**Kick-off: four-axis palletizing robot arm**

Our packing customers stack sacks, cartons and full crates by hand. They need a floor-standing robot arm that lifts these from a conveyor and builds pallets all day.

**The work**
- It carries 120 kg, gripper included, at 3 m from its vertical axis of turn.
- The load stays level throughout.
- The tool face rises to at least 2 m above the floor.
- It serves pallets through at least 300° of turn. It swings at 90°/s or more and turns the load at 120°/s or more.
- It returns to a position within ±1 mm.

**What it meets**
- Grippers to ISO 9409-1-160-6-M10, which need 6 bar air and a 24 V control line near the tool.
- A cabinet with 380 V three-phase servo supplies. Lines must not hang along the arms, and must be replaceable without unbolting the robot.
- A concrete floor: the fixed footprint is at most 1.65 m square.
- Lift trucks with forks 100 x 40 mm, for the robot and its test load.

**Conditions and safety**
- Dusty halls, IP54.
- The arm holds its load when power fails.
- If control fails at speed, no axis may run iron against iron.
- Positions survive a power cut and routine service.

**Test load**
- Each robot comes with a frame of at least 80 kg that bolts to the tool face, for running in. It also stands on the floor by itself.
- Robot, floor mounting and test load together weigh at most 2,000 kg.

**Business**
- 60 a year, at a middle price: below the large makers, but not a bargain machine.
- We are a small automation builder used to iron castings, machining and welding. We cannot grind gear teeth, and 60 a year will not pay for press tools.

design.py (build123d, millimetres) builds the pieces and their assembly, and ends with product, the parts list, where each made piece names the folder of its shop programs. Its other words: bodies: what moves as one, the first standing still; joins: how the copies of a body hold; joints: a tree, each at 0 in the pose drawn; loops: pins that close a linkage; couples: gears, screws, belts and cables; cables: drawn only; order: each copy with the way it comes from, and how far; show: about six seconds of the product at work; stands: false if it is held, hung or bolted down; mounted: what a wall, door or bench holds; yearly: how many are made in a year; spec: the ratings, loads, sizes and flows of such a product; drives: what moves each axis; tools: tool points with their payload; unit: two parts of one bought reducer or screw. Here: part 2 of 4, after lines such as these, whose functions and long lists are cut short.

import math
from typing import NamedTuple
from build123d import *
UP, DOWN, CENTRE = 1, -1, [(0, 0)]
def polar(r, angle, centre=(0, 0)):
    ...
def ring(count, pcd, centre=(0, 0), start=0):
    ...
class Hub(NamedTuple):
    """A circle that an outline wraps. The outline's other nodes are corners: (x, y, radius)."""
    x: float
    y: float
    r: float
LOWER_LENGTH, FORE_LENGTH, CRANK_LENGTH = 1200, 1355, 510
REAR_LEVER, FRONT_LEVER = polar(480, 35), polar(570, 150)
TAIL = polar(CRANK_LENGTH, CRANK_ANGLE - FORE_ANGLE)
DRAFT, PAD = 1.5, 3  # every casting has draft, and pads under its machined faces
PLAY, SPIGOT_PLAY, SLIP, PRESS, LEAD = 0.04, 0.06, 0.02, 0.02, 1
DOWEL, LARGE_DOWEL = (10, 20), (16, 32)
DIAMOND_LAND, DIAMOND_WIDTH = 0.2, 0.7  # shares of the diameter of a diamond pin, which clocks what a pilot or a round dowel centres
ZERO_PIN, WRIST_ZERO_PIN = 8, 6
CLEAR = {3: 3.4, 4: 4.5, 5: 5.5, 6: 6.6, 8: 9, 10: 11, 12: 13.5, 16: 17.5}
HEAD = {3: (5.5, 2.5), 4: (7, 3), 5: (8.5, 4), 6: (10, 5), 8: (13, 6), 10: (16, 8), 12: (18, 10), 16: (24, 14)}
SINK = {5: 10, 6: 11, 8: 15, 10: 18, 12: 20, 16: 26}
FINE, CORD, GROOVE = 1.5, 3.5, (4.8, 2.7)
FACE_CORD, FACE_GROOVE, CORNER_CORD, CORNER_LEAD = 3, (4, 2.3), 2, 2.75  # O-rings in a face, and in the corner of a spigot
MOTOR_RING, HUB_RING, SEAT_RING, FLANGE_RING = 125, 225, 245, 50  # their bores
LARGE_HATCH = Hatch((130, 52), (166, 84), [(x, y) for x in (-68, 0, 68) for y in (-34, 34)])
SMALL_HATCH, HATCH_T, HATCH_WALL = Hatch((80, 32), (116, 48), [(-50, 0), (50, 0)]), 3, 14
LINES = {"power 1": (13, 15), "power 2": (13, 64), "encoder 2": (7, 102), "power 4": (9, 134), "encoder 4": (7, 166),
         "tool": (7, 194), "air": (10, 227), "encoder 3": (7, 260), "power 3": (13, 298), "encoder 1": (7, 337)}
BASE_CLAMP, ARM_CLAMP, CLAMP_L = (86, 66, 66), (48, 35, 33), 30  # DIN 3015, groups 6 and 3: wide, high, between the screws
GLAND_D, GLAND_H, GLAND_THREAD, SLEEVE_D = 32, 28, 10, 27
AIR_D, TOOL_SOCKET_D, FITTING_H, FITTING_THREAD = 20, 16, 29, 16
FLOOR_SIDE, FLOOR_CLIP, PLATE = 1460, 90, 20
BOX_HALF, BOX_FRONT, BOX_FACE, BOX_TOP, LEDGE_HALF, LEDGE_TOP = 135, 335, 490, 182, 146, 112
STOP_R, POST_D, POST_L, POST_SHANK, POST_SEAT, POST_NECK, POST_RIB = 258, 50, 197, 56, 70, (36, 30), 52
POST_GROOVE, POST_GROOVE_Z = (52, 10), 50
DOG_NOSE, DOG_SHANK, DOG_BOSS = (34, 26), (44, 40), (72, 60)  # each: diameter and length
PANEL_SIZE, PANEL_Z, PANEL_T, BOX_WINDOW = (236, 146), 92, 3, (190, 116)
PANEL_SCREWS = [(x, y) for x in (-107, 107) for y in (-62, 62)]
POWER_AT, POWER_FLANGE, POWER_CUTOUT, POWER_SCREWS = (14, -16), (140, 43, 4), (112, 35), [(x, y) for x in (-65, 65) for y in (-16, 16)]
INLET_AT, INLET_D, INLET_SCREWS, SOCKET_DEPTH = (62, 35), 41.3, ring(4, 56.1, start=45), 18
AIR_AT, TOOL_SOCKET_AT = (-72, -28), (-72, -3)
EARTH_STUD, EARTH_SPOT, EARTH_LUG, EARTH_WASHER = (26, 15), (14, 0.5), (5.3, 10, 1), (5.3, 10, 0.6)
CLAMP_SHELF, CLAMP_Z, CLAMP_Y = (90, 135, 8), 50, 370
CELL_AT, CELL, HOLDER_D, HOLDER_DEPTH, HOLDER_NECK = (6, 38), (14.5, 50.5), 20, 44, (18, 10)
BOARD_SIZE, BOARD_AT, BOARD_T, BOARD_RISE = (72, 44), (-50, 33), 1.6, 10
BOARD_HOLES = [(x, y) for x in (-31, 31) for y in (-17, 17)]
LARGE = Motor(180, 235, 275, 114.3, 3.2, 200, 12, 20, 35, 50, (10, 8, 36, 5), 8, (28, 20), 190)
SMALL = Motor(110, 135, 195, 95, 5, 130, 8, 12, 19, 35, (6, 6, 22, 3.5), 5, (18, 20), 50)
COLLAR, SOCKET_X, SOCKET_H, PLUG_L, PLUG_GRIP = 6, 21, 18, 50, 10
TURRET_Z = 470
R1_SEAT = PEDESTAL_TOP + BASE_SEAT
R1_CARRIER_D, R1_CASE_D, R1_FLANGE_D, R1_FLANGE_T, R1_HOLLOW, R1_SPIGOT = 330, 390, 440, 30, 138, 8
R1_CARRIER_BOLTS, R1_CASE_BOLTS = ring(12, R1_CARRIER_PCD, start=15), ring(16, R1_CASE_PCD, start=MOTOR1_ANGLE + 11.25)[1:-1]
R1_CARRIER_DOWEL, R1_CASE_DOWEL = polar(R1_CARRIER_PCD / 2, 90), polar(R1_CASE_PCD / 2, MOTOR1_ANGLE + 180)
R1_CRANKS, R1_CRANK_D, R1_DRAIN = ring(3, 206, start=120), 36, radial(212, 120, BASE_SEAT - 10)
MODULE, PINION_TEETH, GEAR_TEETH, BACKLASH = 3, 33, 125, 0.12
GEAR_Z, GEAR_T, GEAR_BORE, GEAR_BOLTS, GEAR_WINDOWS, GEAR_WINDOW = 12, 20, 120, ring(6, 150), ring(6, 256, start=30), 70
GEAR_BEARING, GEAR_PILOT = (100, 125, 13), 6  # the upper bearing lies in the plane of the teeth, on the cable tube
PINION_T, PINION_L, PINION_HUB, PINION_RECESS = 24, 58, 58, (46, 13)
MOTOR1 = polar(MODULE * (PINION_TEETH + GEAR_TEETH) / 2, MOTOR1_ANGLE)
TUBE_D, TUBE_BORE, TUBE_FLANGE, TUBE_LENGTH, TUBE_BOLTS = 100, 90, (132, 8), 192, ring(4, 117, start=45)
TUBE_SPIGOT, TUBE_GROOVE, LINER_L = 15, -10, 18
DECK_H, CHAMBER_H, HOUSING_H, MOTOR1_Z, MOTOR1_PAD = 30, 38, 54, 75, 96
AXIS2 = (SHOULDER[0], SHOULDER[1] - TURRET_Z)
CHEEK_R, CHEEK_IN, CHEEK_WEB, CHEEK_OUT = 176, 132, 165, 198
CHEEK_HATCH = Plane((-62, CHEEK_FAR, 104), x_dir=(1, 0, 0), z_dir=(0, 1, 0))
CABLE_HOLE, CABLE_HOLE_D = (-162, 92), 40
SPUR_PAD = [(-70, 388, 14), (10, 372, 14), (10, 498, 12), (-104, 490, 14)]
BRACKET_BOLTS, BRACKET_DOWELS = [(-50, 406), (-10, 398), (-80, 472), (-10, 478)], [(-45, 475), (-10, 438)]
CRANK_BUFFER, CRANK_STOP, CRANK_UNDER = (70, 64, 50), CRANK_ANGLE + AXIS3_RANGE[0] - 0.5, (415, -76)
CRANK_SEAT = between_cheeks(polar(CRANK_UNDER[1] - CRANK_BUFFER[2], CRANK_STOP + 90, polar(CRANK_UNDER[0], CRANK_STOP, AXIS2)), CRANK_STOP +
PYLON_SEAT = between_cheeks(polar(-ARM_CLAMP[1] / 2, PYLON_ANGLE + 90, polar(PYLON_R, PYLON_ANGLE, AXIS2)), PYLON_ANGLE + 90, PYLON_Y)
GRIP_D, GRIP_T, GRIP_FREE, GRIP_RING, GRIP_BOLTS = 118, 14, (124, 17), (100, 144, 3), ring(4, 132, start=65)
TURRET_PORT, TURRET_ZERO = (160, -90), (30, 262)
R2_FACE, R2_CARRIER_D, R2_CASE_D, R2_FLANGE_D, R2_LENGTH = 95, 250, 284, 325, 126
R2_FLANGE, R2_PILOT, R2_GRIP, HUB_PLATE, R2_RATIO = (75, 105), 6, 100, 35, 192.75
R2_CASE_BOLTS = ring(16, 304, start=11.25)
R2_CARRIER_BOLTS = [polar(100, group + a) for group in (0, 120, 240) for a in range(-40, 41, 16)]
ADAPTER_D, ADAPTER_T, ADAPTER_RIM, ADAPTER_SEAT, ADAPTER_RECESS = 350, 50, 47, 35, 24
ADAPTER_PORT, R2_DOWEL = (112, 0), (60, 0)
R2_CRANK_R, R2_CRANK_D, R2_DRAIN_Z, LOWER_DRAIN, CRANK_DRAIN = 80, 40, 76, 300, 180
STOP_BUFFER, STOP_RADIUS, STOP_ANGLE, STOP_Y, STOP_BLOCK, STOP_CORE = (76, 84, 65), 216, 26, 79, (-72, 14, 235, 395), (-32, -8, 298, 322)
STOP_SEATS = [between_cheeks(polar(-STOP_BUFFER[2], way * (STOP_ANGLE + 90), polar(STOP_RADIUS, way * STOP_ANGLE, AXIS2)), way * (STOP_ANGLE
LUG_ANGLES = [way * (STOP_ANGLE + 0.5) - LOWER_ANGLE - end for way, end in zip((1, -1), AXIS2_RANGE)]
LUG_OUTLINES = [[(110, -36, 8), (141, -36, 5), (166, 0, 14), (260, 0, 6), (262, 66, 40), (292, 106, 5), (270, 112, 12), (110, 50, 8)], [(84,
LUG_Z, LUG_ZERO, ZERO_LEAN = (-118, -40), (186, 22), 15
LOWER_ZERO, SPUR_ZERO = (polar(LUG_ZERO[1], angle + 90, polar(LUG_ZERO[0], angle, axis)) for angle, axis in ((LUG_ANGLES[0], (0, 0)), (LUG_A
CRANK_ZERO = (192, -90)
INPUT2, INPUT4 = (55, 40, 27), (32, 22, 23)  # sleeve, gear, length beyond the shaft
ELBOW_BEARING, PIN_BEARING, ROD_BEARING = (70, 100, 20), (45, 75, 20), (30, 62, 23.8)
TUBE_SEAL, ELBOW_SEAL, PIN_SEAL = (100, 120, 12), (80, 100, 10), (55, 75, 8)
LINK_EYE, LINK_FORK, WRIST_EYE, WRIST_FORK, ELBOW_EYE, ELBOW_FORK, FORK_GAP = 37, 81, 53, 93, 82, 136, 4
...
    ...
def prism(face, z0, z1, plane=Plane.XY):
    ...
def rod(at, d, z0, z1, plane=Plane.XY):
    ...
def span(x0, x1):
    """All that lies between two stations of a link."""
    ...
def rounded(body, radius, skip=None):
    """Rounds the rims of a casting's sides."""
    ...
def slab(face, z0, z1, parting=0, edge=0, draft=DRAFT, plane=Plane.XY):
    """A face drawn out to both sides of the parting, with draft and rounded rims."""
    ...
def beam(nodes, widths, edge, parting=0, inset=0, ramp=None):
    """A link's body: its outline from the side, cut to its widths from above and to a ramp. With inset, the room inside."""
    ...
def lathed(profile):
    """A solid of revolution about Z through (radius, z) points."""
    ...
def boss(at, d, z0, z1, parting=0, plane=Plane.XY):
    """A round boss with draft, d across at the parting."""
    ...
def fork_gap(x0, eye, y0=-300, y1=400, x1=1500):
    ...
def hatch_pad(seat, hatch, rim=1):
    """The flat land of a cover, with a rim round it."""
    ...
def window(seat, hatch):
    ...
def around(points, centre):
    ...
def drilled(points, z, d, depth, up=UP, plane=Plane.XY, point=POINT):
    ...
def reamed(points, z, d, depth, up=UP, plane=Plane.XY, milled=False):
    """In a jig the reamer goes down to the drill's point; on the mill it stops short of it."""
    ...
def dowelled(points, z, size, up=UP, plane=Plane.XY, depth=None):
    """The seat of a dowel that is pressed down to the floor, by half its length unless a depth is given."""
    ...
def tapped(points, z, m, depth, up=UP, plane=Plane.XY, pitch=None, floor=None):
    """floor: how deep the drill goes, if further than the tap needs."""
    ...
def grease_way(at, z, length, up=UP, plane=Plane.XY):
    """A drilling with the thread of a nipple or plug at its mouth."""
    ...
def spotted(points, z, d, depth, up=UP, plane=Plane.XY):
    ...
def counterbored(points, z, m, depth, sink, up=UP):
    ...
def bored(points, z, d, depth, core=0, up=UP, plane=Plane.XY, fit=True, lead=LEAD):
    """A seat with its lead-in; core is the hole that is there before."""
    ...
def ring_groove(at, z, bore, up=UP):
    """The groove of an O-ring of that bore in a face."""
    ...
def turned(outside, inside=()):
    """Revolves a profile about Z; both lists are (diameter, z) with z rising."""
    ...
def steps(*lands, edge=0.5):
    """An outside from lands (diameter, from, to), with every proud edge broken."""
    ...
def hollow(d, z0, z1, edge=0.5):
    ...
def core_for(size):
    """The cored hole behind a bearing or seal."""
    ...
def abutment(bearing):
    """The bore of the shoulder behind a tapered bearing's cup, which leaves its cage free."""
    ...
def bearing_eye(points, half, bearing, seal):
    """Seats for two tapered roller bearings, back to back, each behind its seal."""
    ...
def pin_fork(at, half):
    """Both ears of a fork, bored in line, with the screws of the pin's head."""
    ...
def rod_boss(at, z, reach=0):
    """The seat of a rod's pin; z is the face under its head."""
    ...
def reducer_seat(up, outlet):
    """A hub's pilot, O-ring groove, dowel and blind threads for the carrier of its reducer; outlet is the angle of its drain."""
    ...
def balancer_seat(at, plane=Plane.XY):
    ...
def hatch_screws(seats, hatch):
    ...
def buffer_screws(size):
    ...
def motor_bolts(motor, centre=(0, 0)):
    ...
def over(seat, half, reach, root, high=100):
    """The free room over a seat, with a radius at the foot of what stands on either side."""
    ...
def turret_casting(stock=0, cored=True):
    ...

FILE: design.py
def make_turret():
    side, seat = Plane.XZ, R2_FACE + R2_FLANGE[0]
    dog = [(-STOP_R, 0)]
    with BuildPart() as turret:
        add(turret_casting())
        bored(CENTRE, 0, R1_CASE_D, R1_SPIGOT + 1, R1_CASE_D - 6, DOWN)
        bored(CENTRE, CHAMBER_H, TUBE_SEAL[1], TUBE_SEAL[2], core_for(TUBE_SEAL), DOWN)
        tapped(R1_CASE_BOLTS, 0, 12, 23, DOWN)
        dowelled([R1_CASE_DOWEL], 0, DOWEL, DOWN)
        bored(dog, 0, *DOG_SHANK, up=DOWN)
        counterbored(dog, DOG_BOSS[1], 8, DOG_BOSS[1] - DOG_SHANK[1], 8)
        reamed([TURRET_ZERO], DECK_H, ZERO_PIN, DECK_H)
        tapped(GRIP_BOLTS, HOUSING_H + GRIP_T, 5, 11)
        grease_way(TURRET_PORT, HOUSING_H, HOUSING_H - CHAMBER_H + 1)
        bored([MOTOR1], MOTOR1_Z, LARGE.spigot, 8, LARGE.spigot - 6)
        ring_groove(MOTOR1, MOTOR1_Z, MOTOR_RING)
        tapped(motor_bolts(LARGE, MOTOR1), MOTOR1_Z, 12, 18)
        tapped(buffer_screws(CRANK_BUFFER), 0, 8, 14, plane=CRANK_SEAT)
        for stop in STOP_SEATS:
            tapped(buffer_screws(STOP_BUFFER), 0, 8, 14, plane=stop)
        tapped(ring(2, ARM_CLAMP[2]), 0, 6, 14, plane=PYLON_SEAT)
        hatch_screws([CHEEK_HATCH], SMALL_HATCH)
        for up in (UP, DOWN):
            bored([AXIS2], up * CHEEK_OUT, R2_FLANGE_D + 2, CHEEK_OUT - seat, R2_CASE_D - 6, up, side, fit=False)
            bored([AXIS2], up * seat, R2_CASE_D, seat - CHEEK_IN, R2_CASE_D - 6, up, side)
            tapped(around(R2_CASE_BOLTS, AXIS2), up * seat, 12, 28, up, side)
        spotted([CABLE_HOLE], CHEEK_WEB, CABLE_HOLE_D, CHEEK_WEB - CHEEK_IN + 1, UP, side)
        balancer_seat((BALANCER_FOOT[0], BALANCER_FOOT[1] - TURRET_Z), side)
        reamed([SPUR_ZERO], PAD - CHEEK_WEB, ZERO_PIN, CHEEK_WEB - CHEEK_IN, DOWN, side)
        reamed(around([CRANK_ZERO], AXIS2), CHEEK_WEB, ZERO_PIN, CHEEK_WEB - CHEEK_IN + 2, UP, side)
        tapped(BRACKET_BOLTS, -CHEEK_WEB, 12, 24, DOWN, side)
        dowelled(BRACKET_DOWELS, -CHEEK_WEB, DOWEL, DOWN, side)
    return turret.part


def adapter_hollows():
    return [boss((0, 0), R2_CASE_D - 6, -10, ADAPTER_RECESS - PAD), rod((0, 0), LARGE.spigot - 14, 0, ADAPTER_T + 10)]


def adapter_casting(stock=0, cored=True):
    with BuildPart() as adapter:
        add(slab(Face(Wire.make_circle(ADAPTER_D / 2)), 0, ADAPTER_RIM, edge=7))
        add(boss((0, 0), 264, 10, ADAPTER_T + stock))
        if stock:
            add([boss((0, 0), ADAPTER_D, -stock, 0)])
        if cored:
            add(adapter_hollows(), mode=Mode.SUBTRACT)
    return adapter.part


def make_motor_adapter():
    with BuildPart() as adapter:
        add(adapter_casting())
        bored(CENTRE, 0, R2_CASE_D, ADAPTER_RECESS, LARGE.spigot - 14, DOWN)
        bored(CENTRE, ADAPTER_T, LARGE.spigot, 8, LARGE.spigot - 14)
        counterbored(R2_CASE_BOLTS, ADAPTER_RIM, 12, ADAPTER_RIM, ADAPTER_RIM - ADAPTER_SEAT)
        ring_groove((0, 0), ADAPTER_T, MOTOR_RING)
        tapped(motor_bolts(LARGE), ADAPTER_T, 12, 18)
        grease_way(ADAPTER_PORT, ADAPTER_T, ADAPTER_T - ADAPTER_RECESS + 1)
    return adapter.part


def bracket_casting(stock=0):
    """Z is 0 on the face that lies on the turret's spur."""
    half = ROD_BOSS / 2
    with BuildPart() as bracket:
        add(slab(outline(BRACKET_OUTLINE), -BRACKET_T + PAD, -PAD, -12, edge=4))
        add([slab(outline(BRACKET_HEAD), -12, half - PAD, -12, edge=5), slab(outline(SPUR_PAD), -12, stock, -12)])
        add(boss(BRACKET_EYE, 96, -half - ROD_REACH - stock, half + stock, -12))
    return bracket.part


def make_rod_bracket():
    with BuildPart() as bracket:
        add(bracket_casting())
        rod_boss(BRACKET_EYE, ROD_BOSS / 2, ROD_REACH)
        drilled(BRACKET_BOLTS, 0, CLEAR[12], BRACKET_T)
        reamed(BRACKET_DOWELS, 0, 10, BRACKET_T)
        spotted(BRACKET_BOLTS, PAD - BRACKET_T, SINK[12], BRACKET_T - PAD - BRACKET_GRIP, DOWN)
    return bracket.part


def crank_way(wall=0):
    return prism(outline(RAMP, -wall), -400, 400, Plane.XZ).rotate(Axis.Z, RAMP_ANGLE)


def lower_arm_hollows(lug):
    """What the cores form: the closed duct with its two windows, and the open pocket in the hub."""
    room = beam(ROOT_OUTLINE + LOWER_OUTLINE[2:], ROOT_WIDTHS + LOWER_WIDTHS[1:], 10, LOWER_PARTING, LOWER_WALL, crank_way(RAMP_WALL)) & span(-200, CROTCH - 18)
    room = room.cut(prism(centred((400, 400), 10), -BULKHEAD, 0, ROOT_GLAND), lug)
    heel = slab(oblong(*HEEL, 60), HEEL_FLOOR, HUB_SPLIT + 1, HUB_SPLIT + 1, edge=25, draft=25).rotate(Axis.Z, HEEL_ANGLE)
    return [room, heel, rod((0, 0), HUB_WINDOW, -10, HUB_SPLIT + 1), *(window(seat, LARGE_HATCH) for seat in LOWER_HATCHES)]


def lower_arm_casting(stock=0, cored=True):
    hub = -R2_FACE - R2_PILOT
    clear = lathed([(0, hub - 20), (HUB_R + 18, hub - 20), (HUB_R - 4, hub + 1), (0, hub + 1)])
    lugs = [slab(outline(lug), *LUG_Z, LUG_Z[1], edge=3, draft=1).cut(clear) for lug in LUG_OUTLINES]
    lugs = [lug.rotate(Axis.Z, angle) for lug, angle in zip(lugs, LUG_ANGLES)]
    with BuildPart() as arm:
        add(beam(LOWER_OUTLINE, LOWER_WIDTHS, 20, LOWER_PARTING, ramp=crank_way()))
        add(boss((0, 0), 284, hub - stock, -70, LOWER_PARTING))
        add([*lugs, *(hatch_pad(seat, LARGE_HATCH) for seat in LOWER_HATCHES)])
        add(boss((LOWER_LENGTH, 0), ELBOW_CAP + 8, -ELBOW_FORK - stock, ELBOW_FORK + stock, LOWER_PARTING))
        add(boss(BALANCER_HEAD, BALANCER_BOSS_D, 100, BALANCER_BOSS + 2, 100))
        add(rounded(slab(outline(ARM_PAD), -ARM_PAD_HALF, ARM_PAD_HALF, LOWER_PARTING).cut(crank_way(2)).solid(), 3))
        if cored:
            add([*lower_arm_hollows(lugs[1]), fork_gap(CROTCH, ELBOW_EYE)], mode=Mode.SUBTRACT)
    return arm.part


def make_lower_arm():
    elbow = (LOWER_LENGTH, 0)
    with BuildPart() as arm:
        add(lower_arm_casting())
        reducer_seat(DOWN, LOWER_DRAIN)
        reamed([LOWER_ZERO], LUG_Z[0], ZERO_PIN, 16, DOWN)
        bored([elbow], ELBOW_FORK, ELBOW_SEAL[0], 2 * ELBOW_FORK)
        tapped(around(ELBOW_BOLTS, elbow), ELBOW_FORK, 10, 24)
        balancer_seat(BALANCER_HEAD)
        hatch_screws(LOWER_HATCHES, LARGE_HATCH)
        tapped(CENTRE, -BULKHEAD, GLAND_D, BULKHEAD + 3, DOWN, ROOT_GLAND, FINE)
        for seat in ARM_BUFFER_SEATS:
            tapped(CENTRE, 0, 10, 15, plane=seat)
        tapped(CENTRE, 0, GLAND_D, 21, plane=CROTCH_GLAND, pitch=FINE)
    return arm.part


def crank_hollows():
    room = (beam(CRANK_OUTLINE, CRANK_WIDTHS, 5, CRANK_PARTING - 9, CRANK_WALL) & prism(outline(CRANK_ROOM), -100, 100)).split(LINK_SEAT.offset(-CRANK_WEB), Keep.BOTTOM)
    return [room, rod((0, 0), CRANK_WINDOW, -CRANK_WEB - 1, 1, LINK_SEAT), fork_gap(0, LINK_EYE, CRANK_FLOOR) & over(LINK_SEAT, LINK_EYE + FORK_GAP, 400, 10, 400)]


def crank_casting(stock=0, cored=True):
    with BuildPart() as crank:
        add(beam(CRANK_OUTLINE, CRANK_WIDTHS, 10, CRANK_PARTING))
        add(slab(outline(SHELF), -SHELF_HALF, SHELF_HALF, CRANK_PARTING, edge=3, draft=1))
        add([boss((CRANK_LENGTH, 0), 110, -LINK_FORK - stock, LINK_FORK + stock, CRANK_PARTING), boss((0, 0), 282, 80, R2_FACE + R2_PILOT + stock, CRANK_PARTING)])
        add(slab(Face(Wire.make_circle(HUB_R - CRANK_WALL)), 10, R2_FACE - HUB_PLATE, 10, edge=8), mode=Mode.SUBTRACT)
        if cored:
            add(crank_hollows(), mode=Mode.SUBTRACT)
    return crank.part


def make_crank():
    with BuildPart() as crank:
        add(crank_casting())
        reducer_seat(UP, CRANK_DRAIN)
        reamed([CRANK_ZERO], R2_FACE, ZERO_PIN, 18)
        pin_fork((CRANK_LENGTH, 0), LINK_FORK)
        tapped(buffer_screws(LINK_BUFFER), 0, 8, 14, plane=LINK_SEAT)
    return crank.part


def forearm_hollows():
    room = beam(FORE_OUTLINE[:3] + ARCH_FLOOR + FORE_OUTLINE[5:], FORE_WIDTHS, 5, inset=FORE_WALL) & span(*FORE_ROOM)
    floors = [prism(centred((LARGE_HATCH.cover[0] - 6, 200), 4), -HATCH_WALL, 0, seat) for seat in FORE_HATCHES]
    room = room.cut(prism(oblong(-110, 120, -120, 20, 10), -100, 100), rod((0, 0), 136, -100, 100), prism(centred((300, 300), 10), -BULKHEAD, 0, FORE_GLAND), *floors)
    slot = rounded(prism(outline(ARCH_SLOT), -SLOT_HALF, SLOT_HALF), 16)
    return [room, slot, *(window(seat, LARGE_HATCH) for seat in FORE_HATCHES), window(TAIL_HATCH, SMALL_HATCH), fork_gap(TAIL_GAP, LINK_EYE)]


def forearm_casting(stock=0, cored=True):
    with BuildPart() as arm:
        add(beam(FORE_OUTLINE, FORE_WIDTHS, 14))
        add([boss(at, d, -half - stock, half + stock) for at, d, half in (((0, 0), 132, ELBOW_EYE), ((-FORE_LENGTH, 0), 108, WRIST_EYE), (TAIL, 106, LINK_FORK))])
        add([slab(oblong(x - FITTING_PAD, x + FITTING_PAD, FITTING_Y - 12, FITTING_Y, 3), -FITTING_PAD, FITTING_PAD) for x in FORE_FITTINGS])
        add([hatch_pad(seat, LARGE_HATCH) for seat in FORE_HATCHES])
        if cored:
            add(forearm_hollows(), mode=Mode.SUBTRACT)
    return arm.part

def make_forearm():
    with BuildPart() as arm:
        add(forearm_casting())
        bearing_eye(CENTRE, ELBOW_EYE, ELBOW_BEARING, ELBOW_SEAL)
        bearing_eye([(-FORE_LENGTH, 0)], WRIST_EYE, PIN_BEARING, PIN_SEAL)
        pin_fork(TAIL, LINK_FORK)
        grease_way((0, 0), 0, 36, plane=ELBOW_PORT)
        hatch_screws(FORE_HATCHES, LARGE_HATCH)
        hatch_screws([TAIL_HATCH], SMALL_HATCH)
        tapped(CENTRE, 0, GLAND_D, BULKHEAD + 3, plane=FORE_GLAND, pitch=FINE)
        spotted(CENTRE, 0, *OUTLET_SPOT, plane=FORE_OUTLET)
        tapped(CENTRE, -OUTLET_SPOT[1], GLAND_D, FORE_WALL + 3, plane=FORE_OUTLET, pitch=FINE)
        tapped(CENTRE, 0, AIR_D, FITTING_THREAD + 2, plane=FORE_AIR, pitch=1)
        tapped(CENTRE, 0, TOOL_SOCKET_D, FITTING_THREAD + 2, plane=FORE_SOCKET, pitch=1)
    return arm.part


def rear_link_hollows():
    room = slab(outline(LINK_OUTLINE, LINK_WALL), LINK_WALL - LINK_HALF, LINK_HALF - LINK_WALL, edge=4) & span(*LINK_ROOM)
    recesses = [hatch_pad(seat.offset(HATCH_WALL), SMALL_HATCH) for seat in LINK_HATCHES]
    return [room.cut(*(hatch_pad(seat, SMALL_HATCH, LINK_PAD_RIM) for seat in LINK_HATCHES)), *recesses, *(window(seat, SMALL_HATCH) for seat in LINK_HATCHES)]


def rear_link_casting(stock=0, cored=True):
    with BuildPart() as link:
        add(slab(outline(LINK_OUTLINE), -LINK_HALF, LINK_HALF, edge=10))
        add([boss((x, 0), 110, -LINK_EYE - stock, LINK_EYE + stock) for x in (0, LOWER_LENGTH)])
        if cored:
            add(rear_link_hollows(), mode=Mode.SUBTRACT)
    return link.part


def make_rear_link():
    with BuildPart() as link:
        add(rear_link_casting())
        bearing_eye([(0, 0), (LOWER_LENGTH, 0)], LINK_EYE, PIN_BEARING, PIN_SEAL)
        hatch_screws(LINK_HATCHES, SMALL_HATCH)
    return link.part


def elbow_plate_casting(stock=0, cored=True):
    half = ROD_BOSS / 2
    with BuildPart() as plate:
        add(slab(outline(PLATE_OUTLINE), PAD - half, half - PAD, edge=6))
        for pocket in PLATE_POCKETS:
            add([slab(outline(pocket), 6, half, half, edge=4, draft=3), slab(outline(pocket), -half, -6, -half, edge=4, draft=3)], mode=Mode.SUBTRACT)
        add([boss(at, d, -half - reach - stock, half + stock) for at, d, reach in ((REAR_LEVER, 94, ROD_REACH), (FRONT_LEVER, 102, 0))])
        add(boss((0, 0), COVER_D + 4, PLATE_Y - PLATE_HUB[1] - stock, PLATE_Y - PLATE_HUB[0] + stock))
        if cored:
            add(rod((0, 0), core_for(ELBOW_BEARING), -50, 50), mode=Mode.SUBTRACT)
    return plate.part


def make_elbow_plate():
    near, far = (PLATE_Y - y for y in PLATE_HUB)
    with BuildPart() as plate:
        add(elbow_plate_casting())
        bored(CENTRE, near, ELBOW_BEARING[1] - PRESS, PLATE_SEATS[0] - PLATE_HUB[0] + ELBOW_BEARING[2], core_for(ELBOW_BEARING))
        bored(CENTRE, far, ELBOW_BEARING[1] - PRESS, PLATE_HUB[1] - PLATE_SEATS[1] + ELBOW_BEARING[2], core_for(ELBOW_BEARING), DOWN)
        bored(CENTRE, PLATE_Y - PLATE_SEATS[0] - ELBOW_BEARING[2], abutment(ELBOW_BEARING), PLATE_SPACER + 1, core_for(ELBOW_BEARING), fit=False)
        tapped(COVER_BOLTS, far, 6, 15, DOWN)
        rod_boss(REAR_LEVER, ROD_BOSS / 2, ROD_REACH)
        rod_boss(FRONT_LEVER, -ROD_BOSS / 2)
    return plate.part


def rod_casting(length, stock=0):
    half, r = ROD_EYE / 2, ROD_DEPTH / 2
    nodes = [Hub(0, 0, 44), (ROD_NECK, -r, 300), (length - ROD_NECK, -r, 300), Hub(length, 0, 44), (length - ROD_NECK, r, 300), (ROD_NECK, r, 300)]
    with BuildPart() as bar:
        add(slab(outline(nodes), PAD - half, half - PAD, edge=14))
        add([boss((x, 0), 94, -half - stock, half + stock) for x in (0, length)])
    return bar.part


def levelling_rod(length, sides):
    """sides: the way that each eye opens for its bearing."""
    with BuildPart() as bar:
        add(rod_casting(length))
        for x, up in zip((0, length), sides):
            bored([(x, 0)], -up * ROD_EYE / 2, 50, ROD_SHOULDER + 1, 0, -up, fit=False)
            bored([(x, 0)], up * ROD_EYE / 2, ROD_BEARING[1] - PRESS, ROD_EYE - ROD_SHOULDER, 0, up)
            tapped(around(ROD_BOLTS, (x, 0)), up * ROD_EYE / 2, 5, 14, up)
    return bar.part


def make_lower_rod():
    return levelling_rod(LOWER_LENGTH, (DOWN, DOWN))


def make_upper_rod():
    return levelling_rod(FORE_LENGTH, (DOWN, UP))


def bowl_room():
    return [rod((0, 0), R4_CASE_D - 6, BOWL_BOTTOM - 10, -80, BOWL), rod((0, 0), R4_CASE_D + 2, -80, BOWL_ROOF, BOWL), rod((0, 0), SMALL.spigot - 6, -80, BOWL_TOP + 10, BOWL)]


def wrist_casting(stock=0, cored=True):
    with BuildPart() as wrist:
        add(slab(outline(WRIST_SIDE), 2 - HORN_OUT, HORN_OUT, edge=8, draft=1))
        add(slab(outline(HORN), -HORN_OUT, -HORN_IN, HORN_PARTING, edge=6).cut(slab(outline(HORN_WINDOW), -100, -50, -100)))
        add([boss((0, 0), 110, -WRIST_FORK - stock, WRIST_FORK + stock), boss(FRONT_LEVER, 94, -WRIST_FORK + 1 - stock, ROD_BOSS - WRIST_FORK + 1 + stock, HORN_PARTING)])
        add(rod((0, 0), 2 * BOWL_R, BOWL_BOTTOM - stock, BOWL_TOP - PAD, BOWL))
        add(prism(centred((SMALL.side + 4, SMALL.side + 2), 10), BOWL_TOP - 10, BOWL_TOP + stock, BOWL))
        if cored:
            add([fork_gap(WRIST_GAP, WRIST_EYE), *bowl_room()], mode=Mode.SUBTRACT)
    return wrist.part


def make_wrist_body():
    seat, head = R4_FACE + R4_FLANGE[1], ROD_BOSS - WRIST_FORK + 1
    with BuildPart() as wrist:
        add(wrist_casting())
        pin_fork((0, 0), WRIST_FORK)
        bored([FRONT_LEVER], head, ROD_PIN_D, ROD_BOSS)
        tapped(around(ROD_BOLTS, FRONT_LEVER), head, 5, 14)
        bored(CENTRE, BOWL_BOTTOM, R4_FLANGE_D + 2, seat - BOWL_BOTTOM, R4_CASE_D - 6, DOWN, BOWL, fit=False)
        bored(CENTRE, seat, R4_CASE_D, -80 - seat, R4_CASE_D - 6, DOWN, BOWL)
        tapped(R4_CASE_BOLTS, seat, 6, 17, DOWN, BOWL)
        bored(CENTRE, BOWL_TOP, SMALL.spigot, BOWL_TOP - BOWL_ROOF, SMALL.spigot - 6, UP, BOWL, lead=CORNER_LEAD)
        tapped(motor_bolts(SMALL), BOWL_TOP, 8, 16, UP, BOWL)
        grease_way((0, 0), 0, BOWL_R - R4_CASE_D / 2 + 2, plane=BOWL_PORT)
        reamed([WRIST_ZERO], BOWL_BOTTOM, WRIST_ZERO_PIN, 10, DOWN, BOWL)
    return wrist.part


# ================================================================ turned pieces
def fork_pin(eye, fork, cap):
    """Z is 0 in the middle of the eye. It slides through both cones by hand."""
    seat, end, nipple = eye - 2 - PIN_SEAL[2], 12 + PIN_SHIM[2] - fork, fork + CAP_T - NIPPLE_SINK[1]
    with BuildPart() as pin:
        turned(steps((PIN_BEARING[0] - SLIP, end, seat), (PIN_SEAL[0] - PLAY, seat, fork), (cap, fork, fork + CAP_T), edge=LEAD))
        tapped(CENTRE, end, 12, 24, DOWN)
        counterbored(PIN_BOLTS, fork + CAP_T, 6, CAP_T, CAP_SINK)
        spotted(CENTRE, fork + CAP_T, *NIPPLE_SINK)
        grease_way((0, 0), nipple, nipple + 3)
        drilled(CENTRE, 0, 4, PIN_BEARING[0] / 2, plane=PIN_PORT)
    return pin.part


def fork_sleeve(eye, fork, cap):
    """Its screw draws it against the shim on the pin's end, and so preloads both bearings."""
    seat, back, bore = 2 + PIN_SEAL[2] - eye, -fork - CAP_T, PIN_BEARING[0]
    with BuildPart() as sleeve:
        turned(steps((cap, back, -fork - 0.5), (PIN_SEAL[0] - PLAY, -fork - 0.5, seat), edge=LEAD), [(0, back), (0, 12 - fork), (bore, 12 - fork), (bore, seat - 0.5), (bore + 1, seat)])
        counterbored(CENTRE, back, 12, 22, 12, DOWN)
    return sleeve.part


def make_link_pin():
    return fork_pin(LINK_EYE, LINK_FORK, LINK_CAP)


def make_link_sleeve():
    return fork_sleeve(LINK_EYE, LINK_FORK, LINK_CAP)


def make_wrist_pin():
    return fork_pin(WRIST_EYE, WRIST_FORK, WRIST_CAP)


def make_wrist_sleeve():
    return fork_sleeve(WRIST_EYE, WRIST_FORK, WRIST_CAP)


def make_elbow_shaft():
    """It slides through cones, spacers and sleeve, and ends short of the last cone, so that the washer clamps them all to its shoulder."""
    end, top = 1 - PLATE_SEATS[1], ELBOW_FORK + ELBOW_CAP_T
    with BuildPart() as shaft:
        turned(steps((ELBOW_BEARING[0] - SLIP, end, ELBOW_SEAT), (ELBOW_SEAL[0] - PLAY, ELBOW_SEAT, ELBOW_FORK), (ELBOW_CAP, ELBOW_FORK, top), edge=1))
        tapped(ELBOW_END_BOLTS, end, 10, 24, DOWN)
        drilled(ELBOW_BOLTS, top, CLEAR[10], ELBOW_CAP_T + 1)
        with BuildSketch(Plane.XY.offset(top)):
            for x, y in ELBOW_BOLTS:
                SlotCenterPoint((1.15 * x, 1.15 * y), (x, y), SINK[10])
        extrude(amount=-ELBOW_NOTCH, mode=Mode.SUBTRACT)
    return shaft.part


def make_elbow_sleeve():
    length = PLATE_SEATS[0] - ELBOW_SEAT
    with BuildPart() as sleeve:
        turned(steps((ELBOW_SEAL[0] - PLAY, 0, length), edge=LEAD), hollow(ELBOW_BEARING[0] + PLAY, 0, length))
    return sleeve.part


def make_elbow_spacer():
    """Ground to suit the forearm's two bearings, whose preload it sets; its belly holds it in line until the shaft comes."""
    with BuildPart() as spacer:
        turned(steps((SPACER_D, 0, 10), (SPACER_BELLY, 10, ELBOW_SPACER - 10), (SPACER_D, ELBOW_SPACER - 10, ELBOW_SPACER)), hollow(ELBOW_BEARING[0] + 0.2, 0, ELBOW_SPACER, 1))
    return spacer.part


def make_plate_spacer():
    """Ground to suit the elbow plate's two bearings."""
    with BuildPart() as spacer:
        turned(steps((SPACER_D, 0, PLATE_SPACER)), hollow(ELBOW_BEARING[0] + 0.2, 0, PLATE_SPACER))
    return spacer.part


def make_elbow_washer():
    with BuildPart() as washer:
        turned(steps((ELBOW_SEAL[0], 0, ELBOW_WASHER_T)))
        counterbored(ELBOW_END_BOLTS, 0, 10, ELBOW_WASHER_T, ELBOW_WASHER_SINK, DOWN)
    return washer.part


def make_elbow_cover():
    with BuildPart() as cover:
        turned(steps((ELBOW_BEARING[1] - SPIGOT_PLAY, -1.5, 0), (COVER_D, 0, COVER_T)), [(92, -1.5), (92, COVER_T - 5), (0, COVER_T - 5), (0, COVER_T)])
        counterbored(COVER_BOLTS, COVER_T, 6, COVER_T, 6)
        tapped(CENTRE, COVER_T, 10, 7, pitch=1)
    return cover.part


def make_rod_pin(seat=ROD_BOSS):
    """Z is 0 on the face of the boss next to the rod, and points to the rod."""
    end, back = ROD_SEAT + 23, -seat - ROD_CAP_T
    with BuildPart() as pin:
        turned(steps((ROD_CAP, back, -seat), (ROD_PIN_D - PLAY, -seat, ROD_SEAT), (ROD_BEARING[0], ROD_SEAT, end)))
        tapped(CENTRE, end, 8, 19)
        counterbored(ROD_BOLTS, back, 5, ROD_CAP_T, 5, DOWN)
    return pin.part


def make_long_rod_pin():
    return make_rod_pin(ROD_BOSS + ROD_REACH)


def make_rod_cap():
    seat, face = ROD_SEAT + ROD_BEARING[2], ROD_GAP + ROD_EYE
    top = face + ROD_CAP_T
    with BuildPart() as cap:
        turned(steps((ROD_BEARING[1] - SPIGOT_PLAY, seat, face), (ROD_CAP, face, top)), [(54, seat), (54, top - 4), (0, top - 4), (0, top)])
        counterbored(ROD_BOLTS, top, 5, ROD_CAP_T, 5)
    return cap.part


def washer(d, thickness, hole):
    with BuildPart() as piece:
        turned(steps((d, 0, thickness)))
        drilled(CENTRE, thickness, hole, thickness + 1)
    return piece.part


def make_end_washer():
    return washer(*ROD_WASHER, CLEAR[8])


def make_balancer_pin():
    """Z is 0 on its boss. The spigot takes the pull, and the screw only clamps ball and collar."""
    (spigot, deep), (collar_d, high) = BALANCER_SPIGOT, BALANCER_COLLAR
    end = high + END_BALL - 0.5
    with BuildPart() as pin:
        turned(steps((spigot - SLIP, -deep, 0), (collar_d, 0, high), (END_BORE - SLIP, high, end)))
        drilled(CENTRE, end, CLEAR[12], end + deep + 1)
    return pin.part


def make_balancer_cap():
    return washer(*BALANCER_CAP, CLEAR[12])


def make_stop_post():
    """Z is 0 on the floor of its socket. The dog meets the buffer on its neck just past each end of the first axis's range."""
    neck, shank = POST_L - POST_NECK[1], POST_SHANK - PLAY
    low, high = (POST_GROOVE_Z + way * POST_GROOVE[1] / 2 for way in (-1, 1))
    with BuildPart() as post:
        turned(steps((shank, 0, POST_SEAT), edge=1)[:2] + [(shank, low), (POST_GROOVE[0], low), (POST_GROOVE[0], high), (shank, high), (shank, POST_SEAT), (POST_D, POST_SEAT + 8)]
               + steps((POST_D, POST_SEAT, neck), (POST_NECK[0], neck, POST_L), edge=1)[2:])
    return post.part


def make_stop_dog():
    """Z is 0 on the turret's underside."""
    with BuildPart() as dog:
        turned(steps((DOG_NOSE[0], -DOG_NOSE[1], 0), (DOG_SHANK[0] - PLAY, 0, DOG_SHANK[1]), edge=1))
        tapped(CENTRE, DOG_SHANK[1], 8, 16)
    return dog.part


def make_cable_tube():
    spigot = TUBE_D - PLAY
    with BuildPart() as tube:
        outside = steps((spigot, -TUBE_SPIGOT, 0), (TUBE_FLANGE[0], 0, TUBE_FLANGE[1]), (TUBE_D - SLIP, TUBE_FLANGE[1], TUBE_LENGTH), edge=1)
        turned(outside[:2] + [(2 * r, z) for r, z in grooved(spigot / 2, TUBE_GROOVE)] + outside[2:], hollow(TUBE_BORE, -TUBE_SPIGOT, TUBE_LENGTH, 1))
        drilled(TUBE_BOLTS, 0, CLEAR[5], TUBE_FLANGE[1] + 1, DOWN)
    return tube.part


def make_tool_flange():
    """Z is 0 on the tool face."""
    pilot, deep, top = *TOOL_PILOT, TOOL_T + 5
    with BuildPart() as flange:
        turned(steps((TOOL_D - SLIP, 0, TOOL_RIM), (140, TOOL_RIM, top), edge=1), [(pilot + 1, 0), (pilot, 0.5), (pilot, deep), (0, deep), (0, TOOL_T), (R4_CARRIER_D, TOOL_T), (R4_CARRIER_D, top - 0.5), (R4_CARRIER_D + 1, top)])
        counterbored(R4_CARRIER_BOLTS, deep, 10, TOOL_T - deep, TOOL_SINK, DOWN)
        tapped(TOOL_BOLTS, 0, 10, 17, DOWN)
        reamed(TOOL_DOWEL, 0, 10, 12, DOWN, milled=True)
        reamed([WRIST_ZERO], 0, WRIST_ZERO_PIN, TOOL_RIM + 1, DOWN, milled=True)
        grease_way((0, 0), deep, TOOL_T - deep + 1, DOWN)
        ring_groove((0, 0), TOOL_T, FLANGE_RING)
        reamed([R4_DOWEL], TOOL_T, DOWEL[0], DOWEL[1] / 2, milled=True)
    return flange.part


# ================================================================ gears
def teeth(count):
    """An involute outline, 20 degrees, with a tooth on +X."""
    pitch = MODULE * count / 2
    base, root, tip = pitch * math.cos(math.radians(20)), pitch - 1.25 * MODULE, pitch + MODULE
    involute = lambda r: math.tan(math.acos(base / r)) - math.acos(base / r)
    half = lambda r: math.degrees((math.pi * MODULE - 2 * BACKLASH) / (4 * pitch) + involute(pitch) - involute(max(r, base)))
    radii, edges = [root + (tip - root) * k / 5 for k in range(6)], []
    for middle in (k * 360 / count for k in range(count)):
        rising, falling = [polar(r, middle - half(r)) for r in radii], [polar(r, middle + half(r)) for r in radii[::-1]]
        edges += [Edge.make_spline([Vector(p) for p in rising]), Edge.make_three_point_arc(rising[-1], polar(tip, middle), falling[0]), Edge.make_spline([Vector(p) for p in falling]),
                  Edge.make_three_point_arc(falling[-1], polar(root, middle + 180 / count), polar(root, middle + 360 / count - half(root)))]
    return Face(Wire(edges))


def keyway(motor, z0, z1):
    """A hub's keyway to DIN 6885, along +X."""
    wide, high, _, deep = motor.key
    return Solid.make_box(motor.shaft / 2 - deep + high + 0.3, wide, z1 - z0).moved(Pos(0, -wide / 2, z0))


def make_centre_gear():
    with BuildPart() as gear:
        extrude(teeth(GEAR_TEETH), GEAR_T, dir=(0, 0, 1))
        add([rod(at, GEAR_WINDOW, 0, GEAR_T) for at in GEAR_WINDOWS], mode=Mode.SUBTRACT)
        bored(CENTRE, 0, GEAR_BORE, GEAR_T - GEAR_BEARING[2] + 1, GEAR_BORE - 4, DOWN)
        bored(CENTRE, GEAR_T, GEAR_BEARING[1] - PRESS, GEAR_BEARING[2], GEAR_BORE - 4)
        counterbored(GEAR_BOLTS, GEAR_T, 8, GEAR_T, 5)
    return gear.part


def make_pinion():
    wide, deep = PINION_RECESS
    tip = MODULE * (PINION_TEETH + 2)
    with BuildPart() as pinion:
        turned([(tip, 0), (tip, PINION_T), (PINION_HUB, PINION_T), (PINION_HUB, PINION_L - 1), (PINION_HUB - 2, PINION_L)], [(wide, 0), (wide, deep), (LARGE.shaft, deep), (LARGE.shaft, PINION_L - 0.5), (LARGE.shaft + 1, PINION_L)])
        extrude(Face(Wire.make_circle(tip)) - teeth(PINION_TEETH), PINION_T, dir=(0, 0, 1), mode=Mode.SUBTRACT)
        add(keyway(LARGE, 0, PINION_L), mode=Mode.SUBTRACT)
    return pinion.part


# ================================================================ panel, board and test load
def make_connector_panel():
    with BuildPart() as panel:
        with BuildSketch():
            RectangleRounded(*PANEL_SIZE, 6)
            with Locations(*PANEL_SCREWS):
                Circle(CLEAR[5] / 2, mode=Mode.SUBTRACT)
            with Locations(INLET_AT):
                Circle(INLET_D / 2 + 0.5, mode=Mode.SUBTRACT)
            with Locations(POWER_AT):
                RectangleRounded(*POWER_CUTOUT, 2, mode=Mode.SUBTRACT)
        extrude(amount=PANEL_T)
        tapped(around(INLET_SCREWS, INLET_AT) + around(BOARD_HOLES, BOARD_AT), PANEL_T, 3, PANEL_T + 2)
        tapped(around(POWER_SCREWS, POWER_AT), PANEL_T, 4, PANEL_T + 2)
        tapped([AIR_AT], PANEL_T, AIR_D, PANEL_T + 2, pitch=1)
        tapped([CELL_AT], PANEL_T, HOLDER_D, PANEL_T + 2, pitch=1)
        tapped([TOOL_SOCKET_AT], PANEL_T, TOOL_SOCKET_D, PANEL_T + 2, pitch=1)
        drilled([EARTH_STUD], PANEL_T, CLEAR[5], PANEL_T + 1)
        spotted([EARTH_STUD], 0, *EARTH_SPOT, DOWN)  # kept free of paint for the earth lug
    return panel.part


def make_clamp_shelf():
    """Its clamp stands at the origin."""
    wide, long, thickness = CLAMP_SHELF
    with BuildPart() as shelf:
        with BuildSketch():
            with Locations((0, BOX_FACE - CLAMP_Y - long / 2)):
                Rectangle(wide, long)
        extrude(amount=thickness)
        tapped(ring(2, BASE_CLAMP[2]), thickness, 6, thickness + 2)
    return shelf.part


def hatch_cover(hatch):
    with BuildPart() as cover:
        with BuildSketch():
            RectangleRounded(*hatch.cover, 12)
            with Locations(*hatch.screws):
                Circle(CLEAR[5] / 2, mode=Mode.SUBTRACT)
        extrude(amount=HATCH_T)
    return cover.part


def make_large_cover():
    return hatch_cover(LARGE_HATCH)


def make_small_cover():
    return hatch_cover(SMALL_HATCH)


def make_grip_ring():
    """It squeezes the cable grip into its seat, and so onto the lines."""
    bore, outside, thickness = GRIP_RING
    with BuildPart() as piece:
        with BuildSketch():
            Circle(outside / 2)
            Circle(bore / 2, mode=Mode.SUBTRACT)
            with Locations(*GRIP_BOLTS):
                Circle(CLEAR[5] / 2, mode=Mode.SUBTRACT)
        extrude(amount=thickness)
    return piece.part


def make_encoder_board():
    with BuildPart() as board:
        with BuildSketch():
            Rectangle(*BOARD_SIZE)
            with Locations(*BOARD_HOLES):
                Circle(1.6, mode=Mode.SUBTRACT)
        extrude(amount=BOARD_T)
    return board.part


def make_load_plate():
    with BuildPart() as plate:
        with BuildSketch():
            Rectangle(LOAD_SIDE + 10, LOAD_SIDE + 10)
            with Locations(*TOOL_BOLTS):
                Circle(CLEAR[10] / 2, mode=Mode.SUBTRACT)
        extrude(amount=LOAD_PLATE)
        reamed(TOOL_DOWEL, LOAD_PLATE, 10, LOAD_PLATE + 2)
    return plate.part


def square_tube(side, length):
    with BuildPart() as tube:
        with BuildSketch():
            RectangleRounded(side, side, 2 * LOAD_WALL)
            RectangleRounded(side - 2 * LOAD_WALL, side - 2 * LOAD_WALL, LOAD_WALL, mode=Mode.SUBTRACT)
        extrude(amount=length)
    return tube.part


def make_load_leg():
    return square_tube(LOAD_TUBE, LOAD_LEG)


def make_load_rail():
    return square_tube(LOAD_TUBE, LOAD_SIDE - 2 * LOAD_TUBE)


def make_load_tie():
    return square_tube(LOAD_TIE, LOAD_SIDE - 2 * LOAD_TUBE)


# ================================================================ bought pieces, with their insides
def collar(bore, outside, width):
    with BuildPart() as piece:
        add(lathed([(bore / 2, 0), (outside / 2, 0), (outside / 2, width), (bore / 2, width)]))
    return piece.part


def hexagon(across, z0, z1):
    return prism(Face(Wire.make_polygon(ring(6, across / math.cos(math.pi / 6)))), z0, z1)


def make_screw(m, length):
    """ISO 4762."""
    r, across = HEAD[m][0] / 2, HEAD[m][1]
    with BuildPart() as screw:
        add(lathed([(0, -length), (m / 2 - 0.4, -length), (m / 2, 0.4 - length), (m / 2, 0), (r, 0), (r, 0.9 * m), (r - 0.1 * m, m), (0, m)]))
        add(hexagon(across, 0.45 * m, m), mode=Mode.SUBTRACT)
    return screw.part


def make_button_screw(m, length):
    """ISO 7380."""
    with BuildPart() as screw:
        add(lathed([(0, -length), (m / 2 - 0.6, -length), (m / 2, 0.6 - length), (m / 2, 0), (0.95 * m, 0), (0.95 * m, 0.08 * m), (0.86 * m, 0.22 * m), (0.38 * m, 0.55 * m), (0, 0.55 * m)]))
        add(hexagon(0.6 * m, 0.2 * m, m), mode=Mode.SUBTRACT)
    return screw.part


def make_set_screw(m, length):
    """ISO 4026."""
    with BuildPart() as screw:
        add(lathed([(0, -length), (m / 2 - 0.6, -length), (m / 2, 0.6 - length), (m / 2, 0), (0, 0)]))
        add(hexagon(m / 2, -0.6 * m, 0), mode=Mode.SUBTRACT)
    return screw.part


def make_nut(m, across, height):
    with BuildPart() as nut:
        add(hexagon(across, 0, height))
        add(rod((0, 0), m, 0, height), mode=Mode.SUBTRACT)
    return nut.part


def make_shim(size):
    """DIN 988."""
    return collar(size[0], size[1] - 0.1, size[2])


def make_dowel(d, length):
    """ISO 2338."""
    r, edge = d / 2, d / 10
    with BuildPart() as dowel:
        add(lathed([(0, 0), (r - edge, 0), (r, edge), (r, length - edge), (r - edge, length), (0, length)]))
    return dowel.part


def make_diamond_pin(d, length, shank):
    """Its shank is pressed in; its head is relieved along X and bears on two lands."""
    land = DIAMOND_LAND * d / 2
    blank, flank = make_dowel(d + PRESS, length), [(land, -d / 2), (DIAMOND_WIDTH * d / 2, 0), (land, d / 2)]
    with BuildPart() as pin:
        with BuildSketch():
            Polygon(*flank, *((-x, -y) for x, y in flank), align=None)
            Circle((d - SPIGOT_PLAY) / 2, mode=Mode.INTERSECT)
        extrude(amount=length)
        add(rod((0, 0), d + PRESS, 0, shank))
        add(blank, mode=Mode.INTERSECT)
    return pin.part


def dowel_hole(at, size):
    """In a reducer's face at Z 0."""
    return rod(at, size[0] + SLIP, -size[1] / 2 - 2, size[1] / 2 + 2)


def make_anchor():
    """A wedge anchor with its washer and nut; the part in the floor is left off."""
    with BuildPart() as anchor:
        add([rod((0, 0), 16, 0, PLATE + 42), rod((0, 0), 30, PLATE, PLATE + 3), hexagon(24, PLATE + 3, PLATE + 18)])
    return anchor.part


def bearing_ring(size, outer, tapered):
    """The inner ring is drawn with its balls or rollers; a cone's large end is at Z 0."""
    r, depth, width = size[0] / 2, (size[1] - size[0]) / 2, size[2]
    track = ((0.64, 0), (0.28, 1)) if tapered else ((0.42, 0), (0.42, 0.2), (0.64, 0.35), (0.64, 0.65), (0.42, 0.8), (0.42, 1))
    with BuildPart() as piece:
        add(lathed([(r + depth * outer, 0), *((r + depth * out + 0.02 * outer, width * along) for out, along in track), (r + depth * outer, width)]))
    return piece.part


def make_inner_ring(size, tapered=False):
    return bearing_ring(size, False, tapered)


def make_outer_ring(size, tapered=False):
    return bearing_ring(size, True, tapered)


def make_seal(size):
    """A radial lip seal to DIN 3760."""
    r, outer, width = size[0] / 2, size[1] / 2, size[2]
    with BuildPart() as seal:
        add(lathed([(r + 1, 0), (outer, 0), (outer, width), (outer - 2, width), (outer - 2, 2), (r + 4, 2), (r + 3, width - 1), (r, width - 2), (r, width - 3)]))
    return seal.part


def make_o_ring(seat):
    with BuildPart() as o_ring:
        Torus(seat / 2 - GROOVE[1] + CORD / 2 - 0.4, CORD / 2)
    return o_ring.part


def make_face_ring(bore, cord=FACE_CORD):
    with BuildPart() as o_ring:
        Torus((bore + cord) / 2, cord / 2)
    return o_ring.part


def grooved(r, z):
    return [(r, z), (r - GROOVE[1], z), (r - GROOVE[1], z + GROOVE[0]), (r, z + GROOVE[0])]


def main_bearing(carrier, z, play=0):
    """The race by which a reducer's case holds its carrier."""
    r = carrier / 2
    return lathed([(r + 1, z - 9 - play), (r + 1, z + 9 + play), (r - 4 - play, z + 4 + play), (r - 4 - play, z - 4 - play)])


def make_reducer1_case():
    """Z is 0 on the face that carries the turret."""
    r, bore, low = (R1_CASE_D - SPIGOT_PLAY) / 2, R1_CARRIER_D / 2 + 0.05, R1_SEAT - TURRET_Z + 10
    with BuildPart() as case:
        add(lathed([(bore, low), (r, low), (r, -R1_FLANGE_T), (R1_FLANGE_D / 2, -R1_FLANGE_T), (R1_FLANGE_D / 2, 0), (r, 0), *grooved(r, 2), (r, R1_SPIGOT), (bore, R1_SPIGOT)]))
        add(main_bearing(R1_CARRIER_D, -70))
        add([dowel_hole(R1_CASE_DOWEL, DOWEL), *(rod(at, CLEAR[12], -R1_FLANGE_T, 0) for at in R1_CASE_BOLTS)], mode=Mode.SUBTRACT)
    return case.part


def make_reducer1_carrier():
    with BuildPart() as carrier:
        add(collar(R1_HOLLOW, R1_CARRIER_D - SPIGOT_PLAY, TURRET_Z - R1_SEAT))
        add(main_bearing(R1_CARRIER_D, TURRET_Z - R1_SEAT - 70, PLAY), mode=Mode.SUBTRACT)
        add([rod((0, 0), R1_HOLLOW + 20, TURRET_Z - R1_SEAT - 40.05, TURRET_Z - R1_SEAT - 24.95), *(rod(at, 16, 0, 32) for at in R1_CARRIER_BOLTS)], mode=Mode.SUBTRACT)
        add([dowel_hole(R1_CARRIER_DOWEL, LARGE_DOWEL), *(rod(at, R1_CRANK_D, 0, TURRET_Z - R1_SEAT) for at in R1_CRANKS)], mode=Mode.SUBTRACT)
    return carrier.part

def make_reducer1_input():
    """The small gear that drives the reducer's cranks."""
    bore, r, pilot = 56, R1_HOLLOW / 2 - 0.05, (GEAR_BORE - PLAY) / 2
    with BuildPart() as sun:
        add(lathed([(bore, -45), (r, -45), (r, -40), (r + 10, -40), (r + 10, -25), (r, -25), (r, 0.1), (84, 0.1), (84, GEAR_Z), (pilot, GEAR_Z), (pilot, GEAR_Z + GEAR_PILOT), (bore, GEAR_Z + GEAR_PILOT)]))
        add([rod(at, 8, 0, GEAR_Z) for at in GEAR_BOLTS], mode=Mode.SUBTRACT)
    return sun.part


def reducer_case(carrier, d, flange_d, flange, length, bolts, m):
    """Z is 0 on the output face and points to the motor."""
    r, bore = (d - SPIGOT_PLAY) / 2, carrier / 2 + 0.05
    with BuildPart() as case:
        add(lathed([(bore, 12), (r, 12), (r, flange[0]), (flange_d / 2, flange[0]), (flange_d / 2, flange[1]), (r, flange[1]), *grooved(r, flange[1] + 5), (r, length - 4), (bore, length - 4)]))
        add(main_bearing(carrier, length / 2))
        add([rod(at, CLEAR[m], *flange) for at in bolts], mode=Mode.SUBTRACT)
    return case.part


def make_reducer2_carrier():
    with BuildPart() as carrier:
        add(rod((0, 0), R2_CARRIER_D - SPIGOT_PLAY, 0, R2_LENGTH))
        add(main_bearing(R2_CARRIER_D, R2_LENGTH / 2, PLAY), mode=Mode.SUBTRACT)
        add([rod((0, 0), INPUT2[0] + 2, 60, R2_LENGTH), *(rod(at, CLEAR[16], 0, R2_LENGTH) for at in R2_CARRIER_BOLTS)], mode=Mode.SUBTRACT)
        add([rod(at, SINK[16], R2_GRIP, R2_LENGTH) for at in R2_CARRIER_BOLTS], mode=Mode.SUBTRACT)
        add([dowel_hole(R2_DOWEL, LARGE_DOWEL), *(rod(at, R2_CRANK_D, 0, R2_LENGTH) for at in ring(3, 2 * R2_CRANK_R, start=CRANK_DRAIN))], mode=Mode.SUBTRACT)
    return carrier.part


def make_reducer4_carrier():
    with BuildPart() as carrier:
        add(rod((0, 0), R4_CARRIER_D - SPIGOT_PLAY, 0, R4_LENGTH))
        add(main_bearing(R4_CARRIER_D, R4_LENGTH / 2, PLAY), mode=Mode.SUBTRACT)
        add([rod((0, 0), INPUT4[0] + 2, 0, R4_LENGTH), dowel_hole(R4_DOWEL, DOWEL), *(rod(at, 10, 0, 20) for at in R4_CARRIER_BOLTS)], mode=Mode.SUBTRACT)
    return carrier.part


def input_gear(motor, sleeve, gear, beyond):
    """Z is 0 on the motor's flange."""
    tip, top = -motor.reach, -COLLAR - 0.5
    with BuildPart() as piece:
        add([rod((0, 0), sleeve, tip - 12, top), rod((0, 0), gear, tip - beyond, tip)])
        add([rod((0, 0), motor.shaft, tip, top), rod((0, 0), CLEAR[motor.end_screw], tip - beyond, tip), keyway(motor, tip, top)], mode=Mode.SUBTRACT)
    return piece.part


def motor_zones(motor):
    """Where stator, brake and encoder lie along a motor."""
    return (motor.flange + 10, 0.68 * motor.body), (0.76 * motor.body, motor.body - 8), (motor.body + 4, motor.length - 10)


def sockets(motor):
    return [Plane((way * SOCKET_X, -motor.side / 2 - SOCKET_H + PLUG_GRIP, motor.socket_z), z_dir=(0, -1, 0)) for way in (-1, 1)]


def make_motor_housing(motor):
    """Z is 0 on the flange, and the shaft points to -Z."""
    side, (stator, brake, encoder) = motor.side, motor_zones(motor)
    with BuildPart() as housing:
        with BuildSketch():
            RectangleRounded(side - 3, side - 3, side / 7)
            with Locations(*ring(4, motor.pcd + side / 11, start=45)):
                Circle(motor.screw + side / 22 + 2, mode=Mode.SUBTRACT)
            Circle(side / 2 - 4)
        extrude(amount=motor.body)
        add([prism(centred((side, side), side / 10), 0, motor.flange), rod((0, 0), motor.spigot - PLAY, -motor.spigot_h, 0)])
        add(slab(centred((0.64 * side, 0.64 * side), side / 6), motor.body, motor.length, motor.body, edge=side / 22, draft=3))
        add([rod((0, 0), d, PLUG_GRIP - SOCKET_H - 6, PLUG_GRIP, plane) for d, plane in zip(motor.sockets, sockets(motor))])
        add([rod((0, 0), 0.86 * side, *stator), rod((0, 0), 0.7 * side, *brake), rod((0, 0), 0.45 * side, *encoder), rod((0, 0), motor.shaft + 7.1, -motor.spigot_h, encoder[0])], mode=Mode.SUBTRACT)
        add([rod(at, CLEAR[motor.screw], 0, motor.flange) for at in motor_bolts(motor)], mode=Mode.SUBTRACT)
    return housing.part


def make_motor_stator(motor):
    z0, z1 = motor_zones(motor)[0]
    with BuildPart() as stator:
        add([rod((0, 0), 0.86 * motor.side, z0 + motor.side / 10, z1 - motor.side / 10), rod((0, 0), 0.76 * motor.side, z0 + 2, z1 - 2)])
        add(rod((0, 0), 0.52 * motor.side + 1, z0, z1), mode=Mode.SUBTRACT)
    return stator.part


def make_motor_brake(motor):
    with BuildPart() as brake:
        add(rod((0, 0), 0.68 * motor.side, *motor_zones(motor)[1]))
        add(rod((0, 0), motor.shaft + 7.5, 0, motor.length), mode=Mode.SUBTRACT)
    return brake.part


def make_motor_encoder(motor):
    z0, z1 = motor_zones(motor)[2]
    with BuildPart() as encoder:
        add(rod((0, 0), 0.42 * motor.side, z0, z1 - 3))
        add(rod((0, 0), 9.2, z0, z0 + 14), mode=Mode.SUBTRACT)
    return encoder.part


def make_key(motor):
    """DIN 6885 A, lying in the motor's shaft."""
    wide, high, long, deep = motor.key
    with BuildPart() as key:
        with BuildSketch(Plane.YZ.offset(motor.shaft / 2 - deep)):
            with Locations((0, -(motor.reach + COLLAR) / 2)):
                SlotOverall(long, wide, rotation=90)
        extrude(amount=high)
    return key.part


def make_motor_rotor(motor):
    (z0, z1), _, (end, _) = motor_zones(motor)
    with BuildPart() as rotor:
        add([rod((0, 0), motor.shaft - 0.02, -motor.reach, 0), rod((0, 0), motor.shaft + 7, -COLLAR, end - 0.1), rod((0, 0), 9, 0, end + 13), rod((0, 0), 0.52 * motor.side, z0 + 0.1, z1 - 0.1)])
        add([make_key(motor), rod((0, 0), motor.end_screw, -motor.reach, 22 - motor.reach)], mode=Mode.SUBTRACT)
    return rotor.part


def make_plug(d):
    """A keyed circular plug; Z is 0 at the mouth of its coupling nut."""
    r = d / 2
    with BuildPart() as plug:
        add(lathed([(r, 0), (r + 4, 0), (r + 4, 18), (r + 2, 19), (r + 2, 38), (r - 2, PLUG_L), (0, PLUG_L), (0, PLUG_GRIP), (r, PLUG_GRIP)]))
    return plug.part


def make_inlet():
    with BuildPart() as inlet:
        add([prism(centred((50.8, 50.8), 4), 0, 3), rod((0, 0), INLET_D, -SOCKET_DEPTH, 0), rod((0, 0), 44.5, 3, 21)])
        add([rod((0, 0), 38, 6, 21), *(rod(at, 3.7, 0, 3) for at in INLET_SCREWS)], mode=Mode.SUBTRACT)
    return inlet.part


def make_power_socket():
    """The housing with its frame of six modules and the pegs of its locking lever."""
    long, wide, flange = POWER_FLANGE
    with BuildPart() as socket:
        add([prism(centred((long, wide), 4), 0, flange), prism(centred((120, wide), 4), flange, 28), prism(centred([size - 1 for size in POWER_CUTOUT], 2), -SOCKET_DEPTH, 0)])
        add(rod((0, 16), 8, -66, 66, Plane.YZ))
        add([prism(centred(POWER_CUTOUT, 2), 12, 28), *(rod(at, CLEAR[4], 0, flange) for at in POWER_SCREWS)], mode=Mode.SUBTRACT)
        add([prism(centred((14, 30), 1, (15 * k - 37.5, 0)), 12, 26) for k in range(6)])
    return socket.part


def make_air_union():
    """A bulkhead union with a push-in collet at each end."""
    hose = LINES["air"][0]
    with BuildPart() as union:
        add([rod((0, 0), AIR_D, -FITTING_THREAD, 0), hexagon(24, 0, 8), rod((0, 0), 19, 8, FITTING_H - 3), rod((0, 0), 15, 8, FITTING_H)])
        add([rod((0, 0), hose - 2, 0, 10), rod((0, 0), hose, -FITTING_THREAD, 0), rod((0, 0), hose, 10, FITTING_H)], mode=Mode.SUBTRACT)
    return union.part


def make_tool_socket():
    """With its screw cap."""
    with BuildPart() as socket:
        add([rod((0, 0), TOOL_SOCKET_D, -FITTING_THREAD, 12), hexagon(19, 0, 5), slab(Face(Wire.make_circle(10)), 12, FITTING_H, 12, edge=2)])
    return socket.part


def make_cell_holder():
    """Z is 0 on the panel's face."""
    (d, long), (neck, top) = CELL, HOLDER_NECK
    with BuildPart() as holder:
        add([rod((0, 0), neck, -HOLDER_DEPTH, top), rod((0, 0), HOLDER_D, -8, 0), hexagon(22, 0, 3)])
        add(rod((0, 0), d + 0.5, top - long, top), mode=Mode.SUBTRACT)
    return holder.part


def make_cell_cap():
    neck, top = HOLDER_NECK
    with BuildPart() as cap:
        add(slab(Face(Wire.make_circle(neck / 2 + 2.5)), 3, top + 4, 3, edge=2))
        add(rod((0, 0), neck, 3, top), mode=Mode.SUBTRACT)
    return cap.part


def make_cell():
    d, long = CELL
    with BuildPart() as cell:
        add([rod((0, 0), d, 0, long - 1.5), rod((0, 0), 5, 0, long)])
    return cell.part


def make_standoff():
    with BuildPart() as standoff:
        add([hexagon(5.5, 0, BOARD_RISE), rod((0, 0), 3, -PANEL_T, 0)])
        add(rod((0, 0), 3, BOARD_RISE - 7, BOARD_RISE), mode=Mode.SUBTRACT)
    return standoff.part


def make_gland(bundle):
    """A split gland, whose insert has a hole for each line."""
    with BuildPart() as gland:
        add([rod((0, 0), GLAND_D, -GLAND_THREAD, 8), hexagon(36, 0, 5), hexagon(36, 8, 20), slab(Face(Wire.make_circle(17)), 20, GLAND_H, 20, edge=3)])
        add([rod(at, LINES[line][0], -GLAND_THREAD, GLAND_H) for line, at in bundle.items()], mode=Mode.SUBTRACT)
    return gland.part
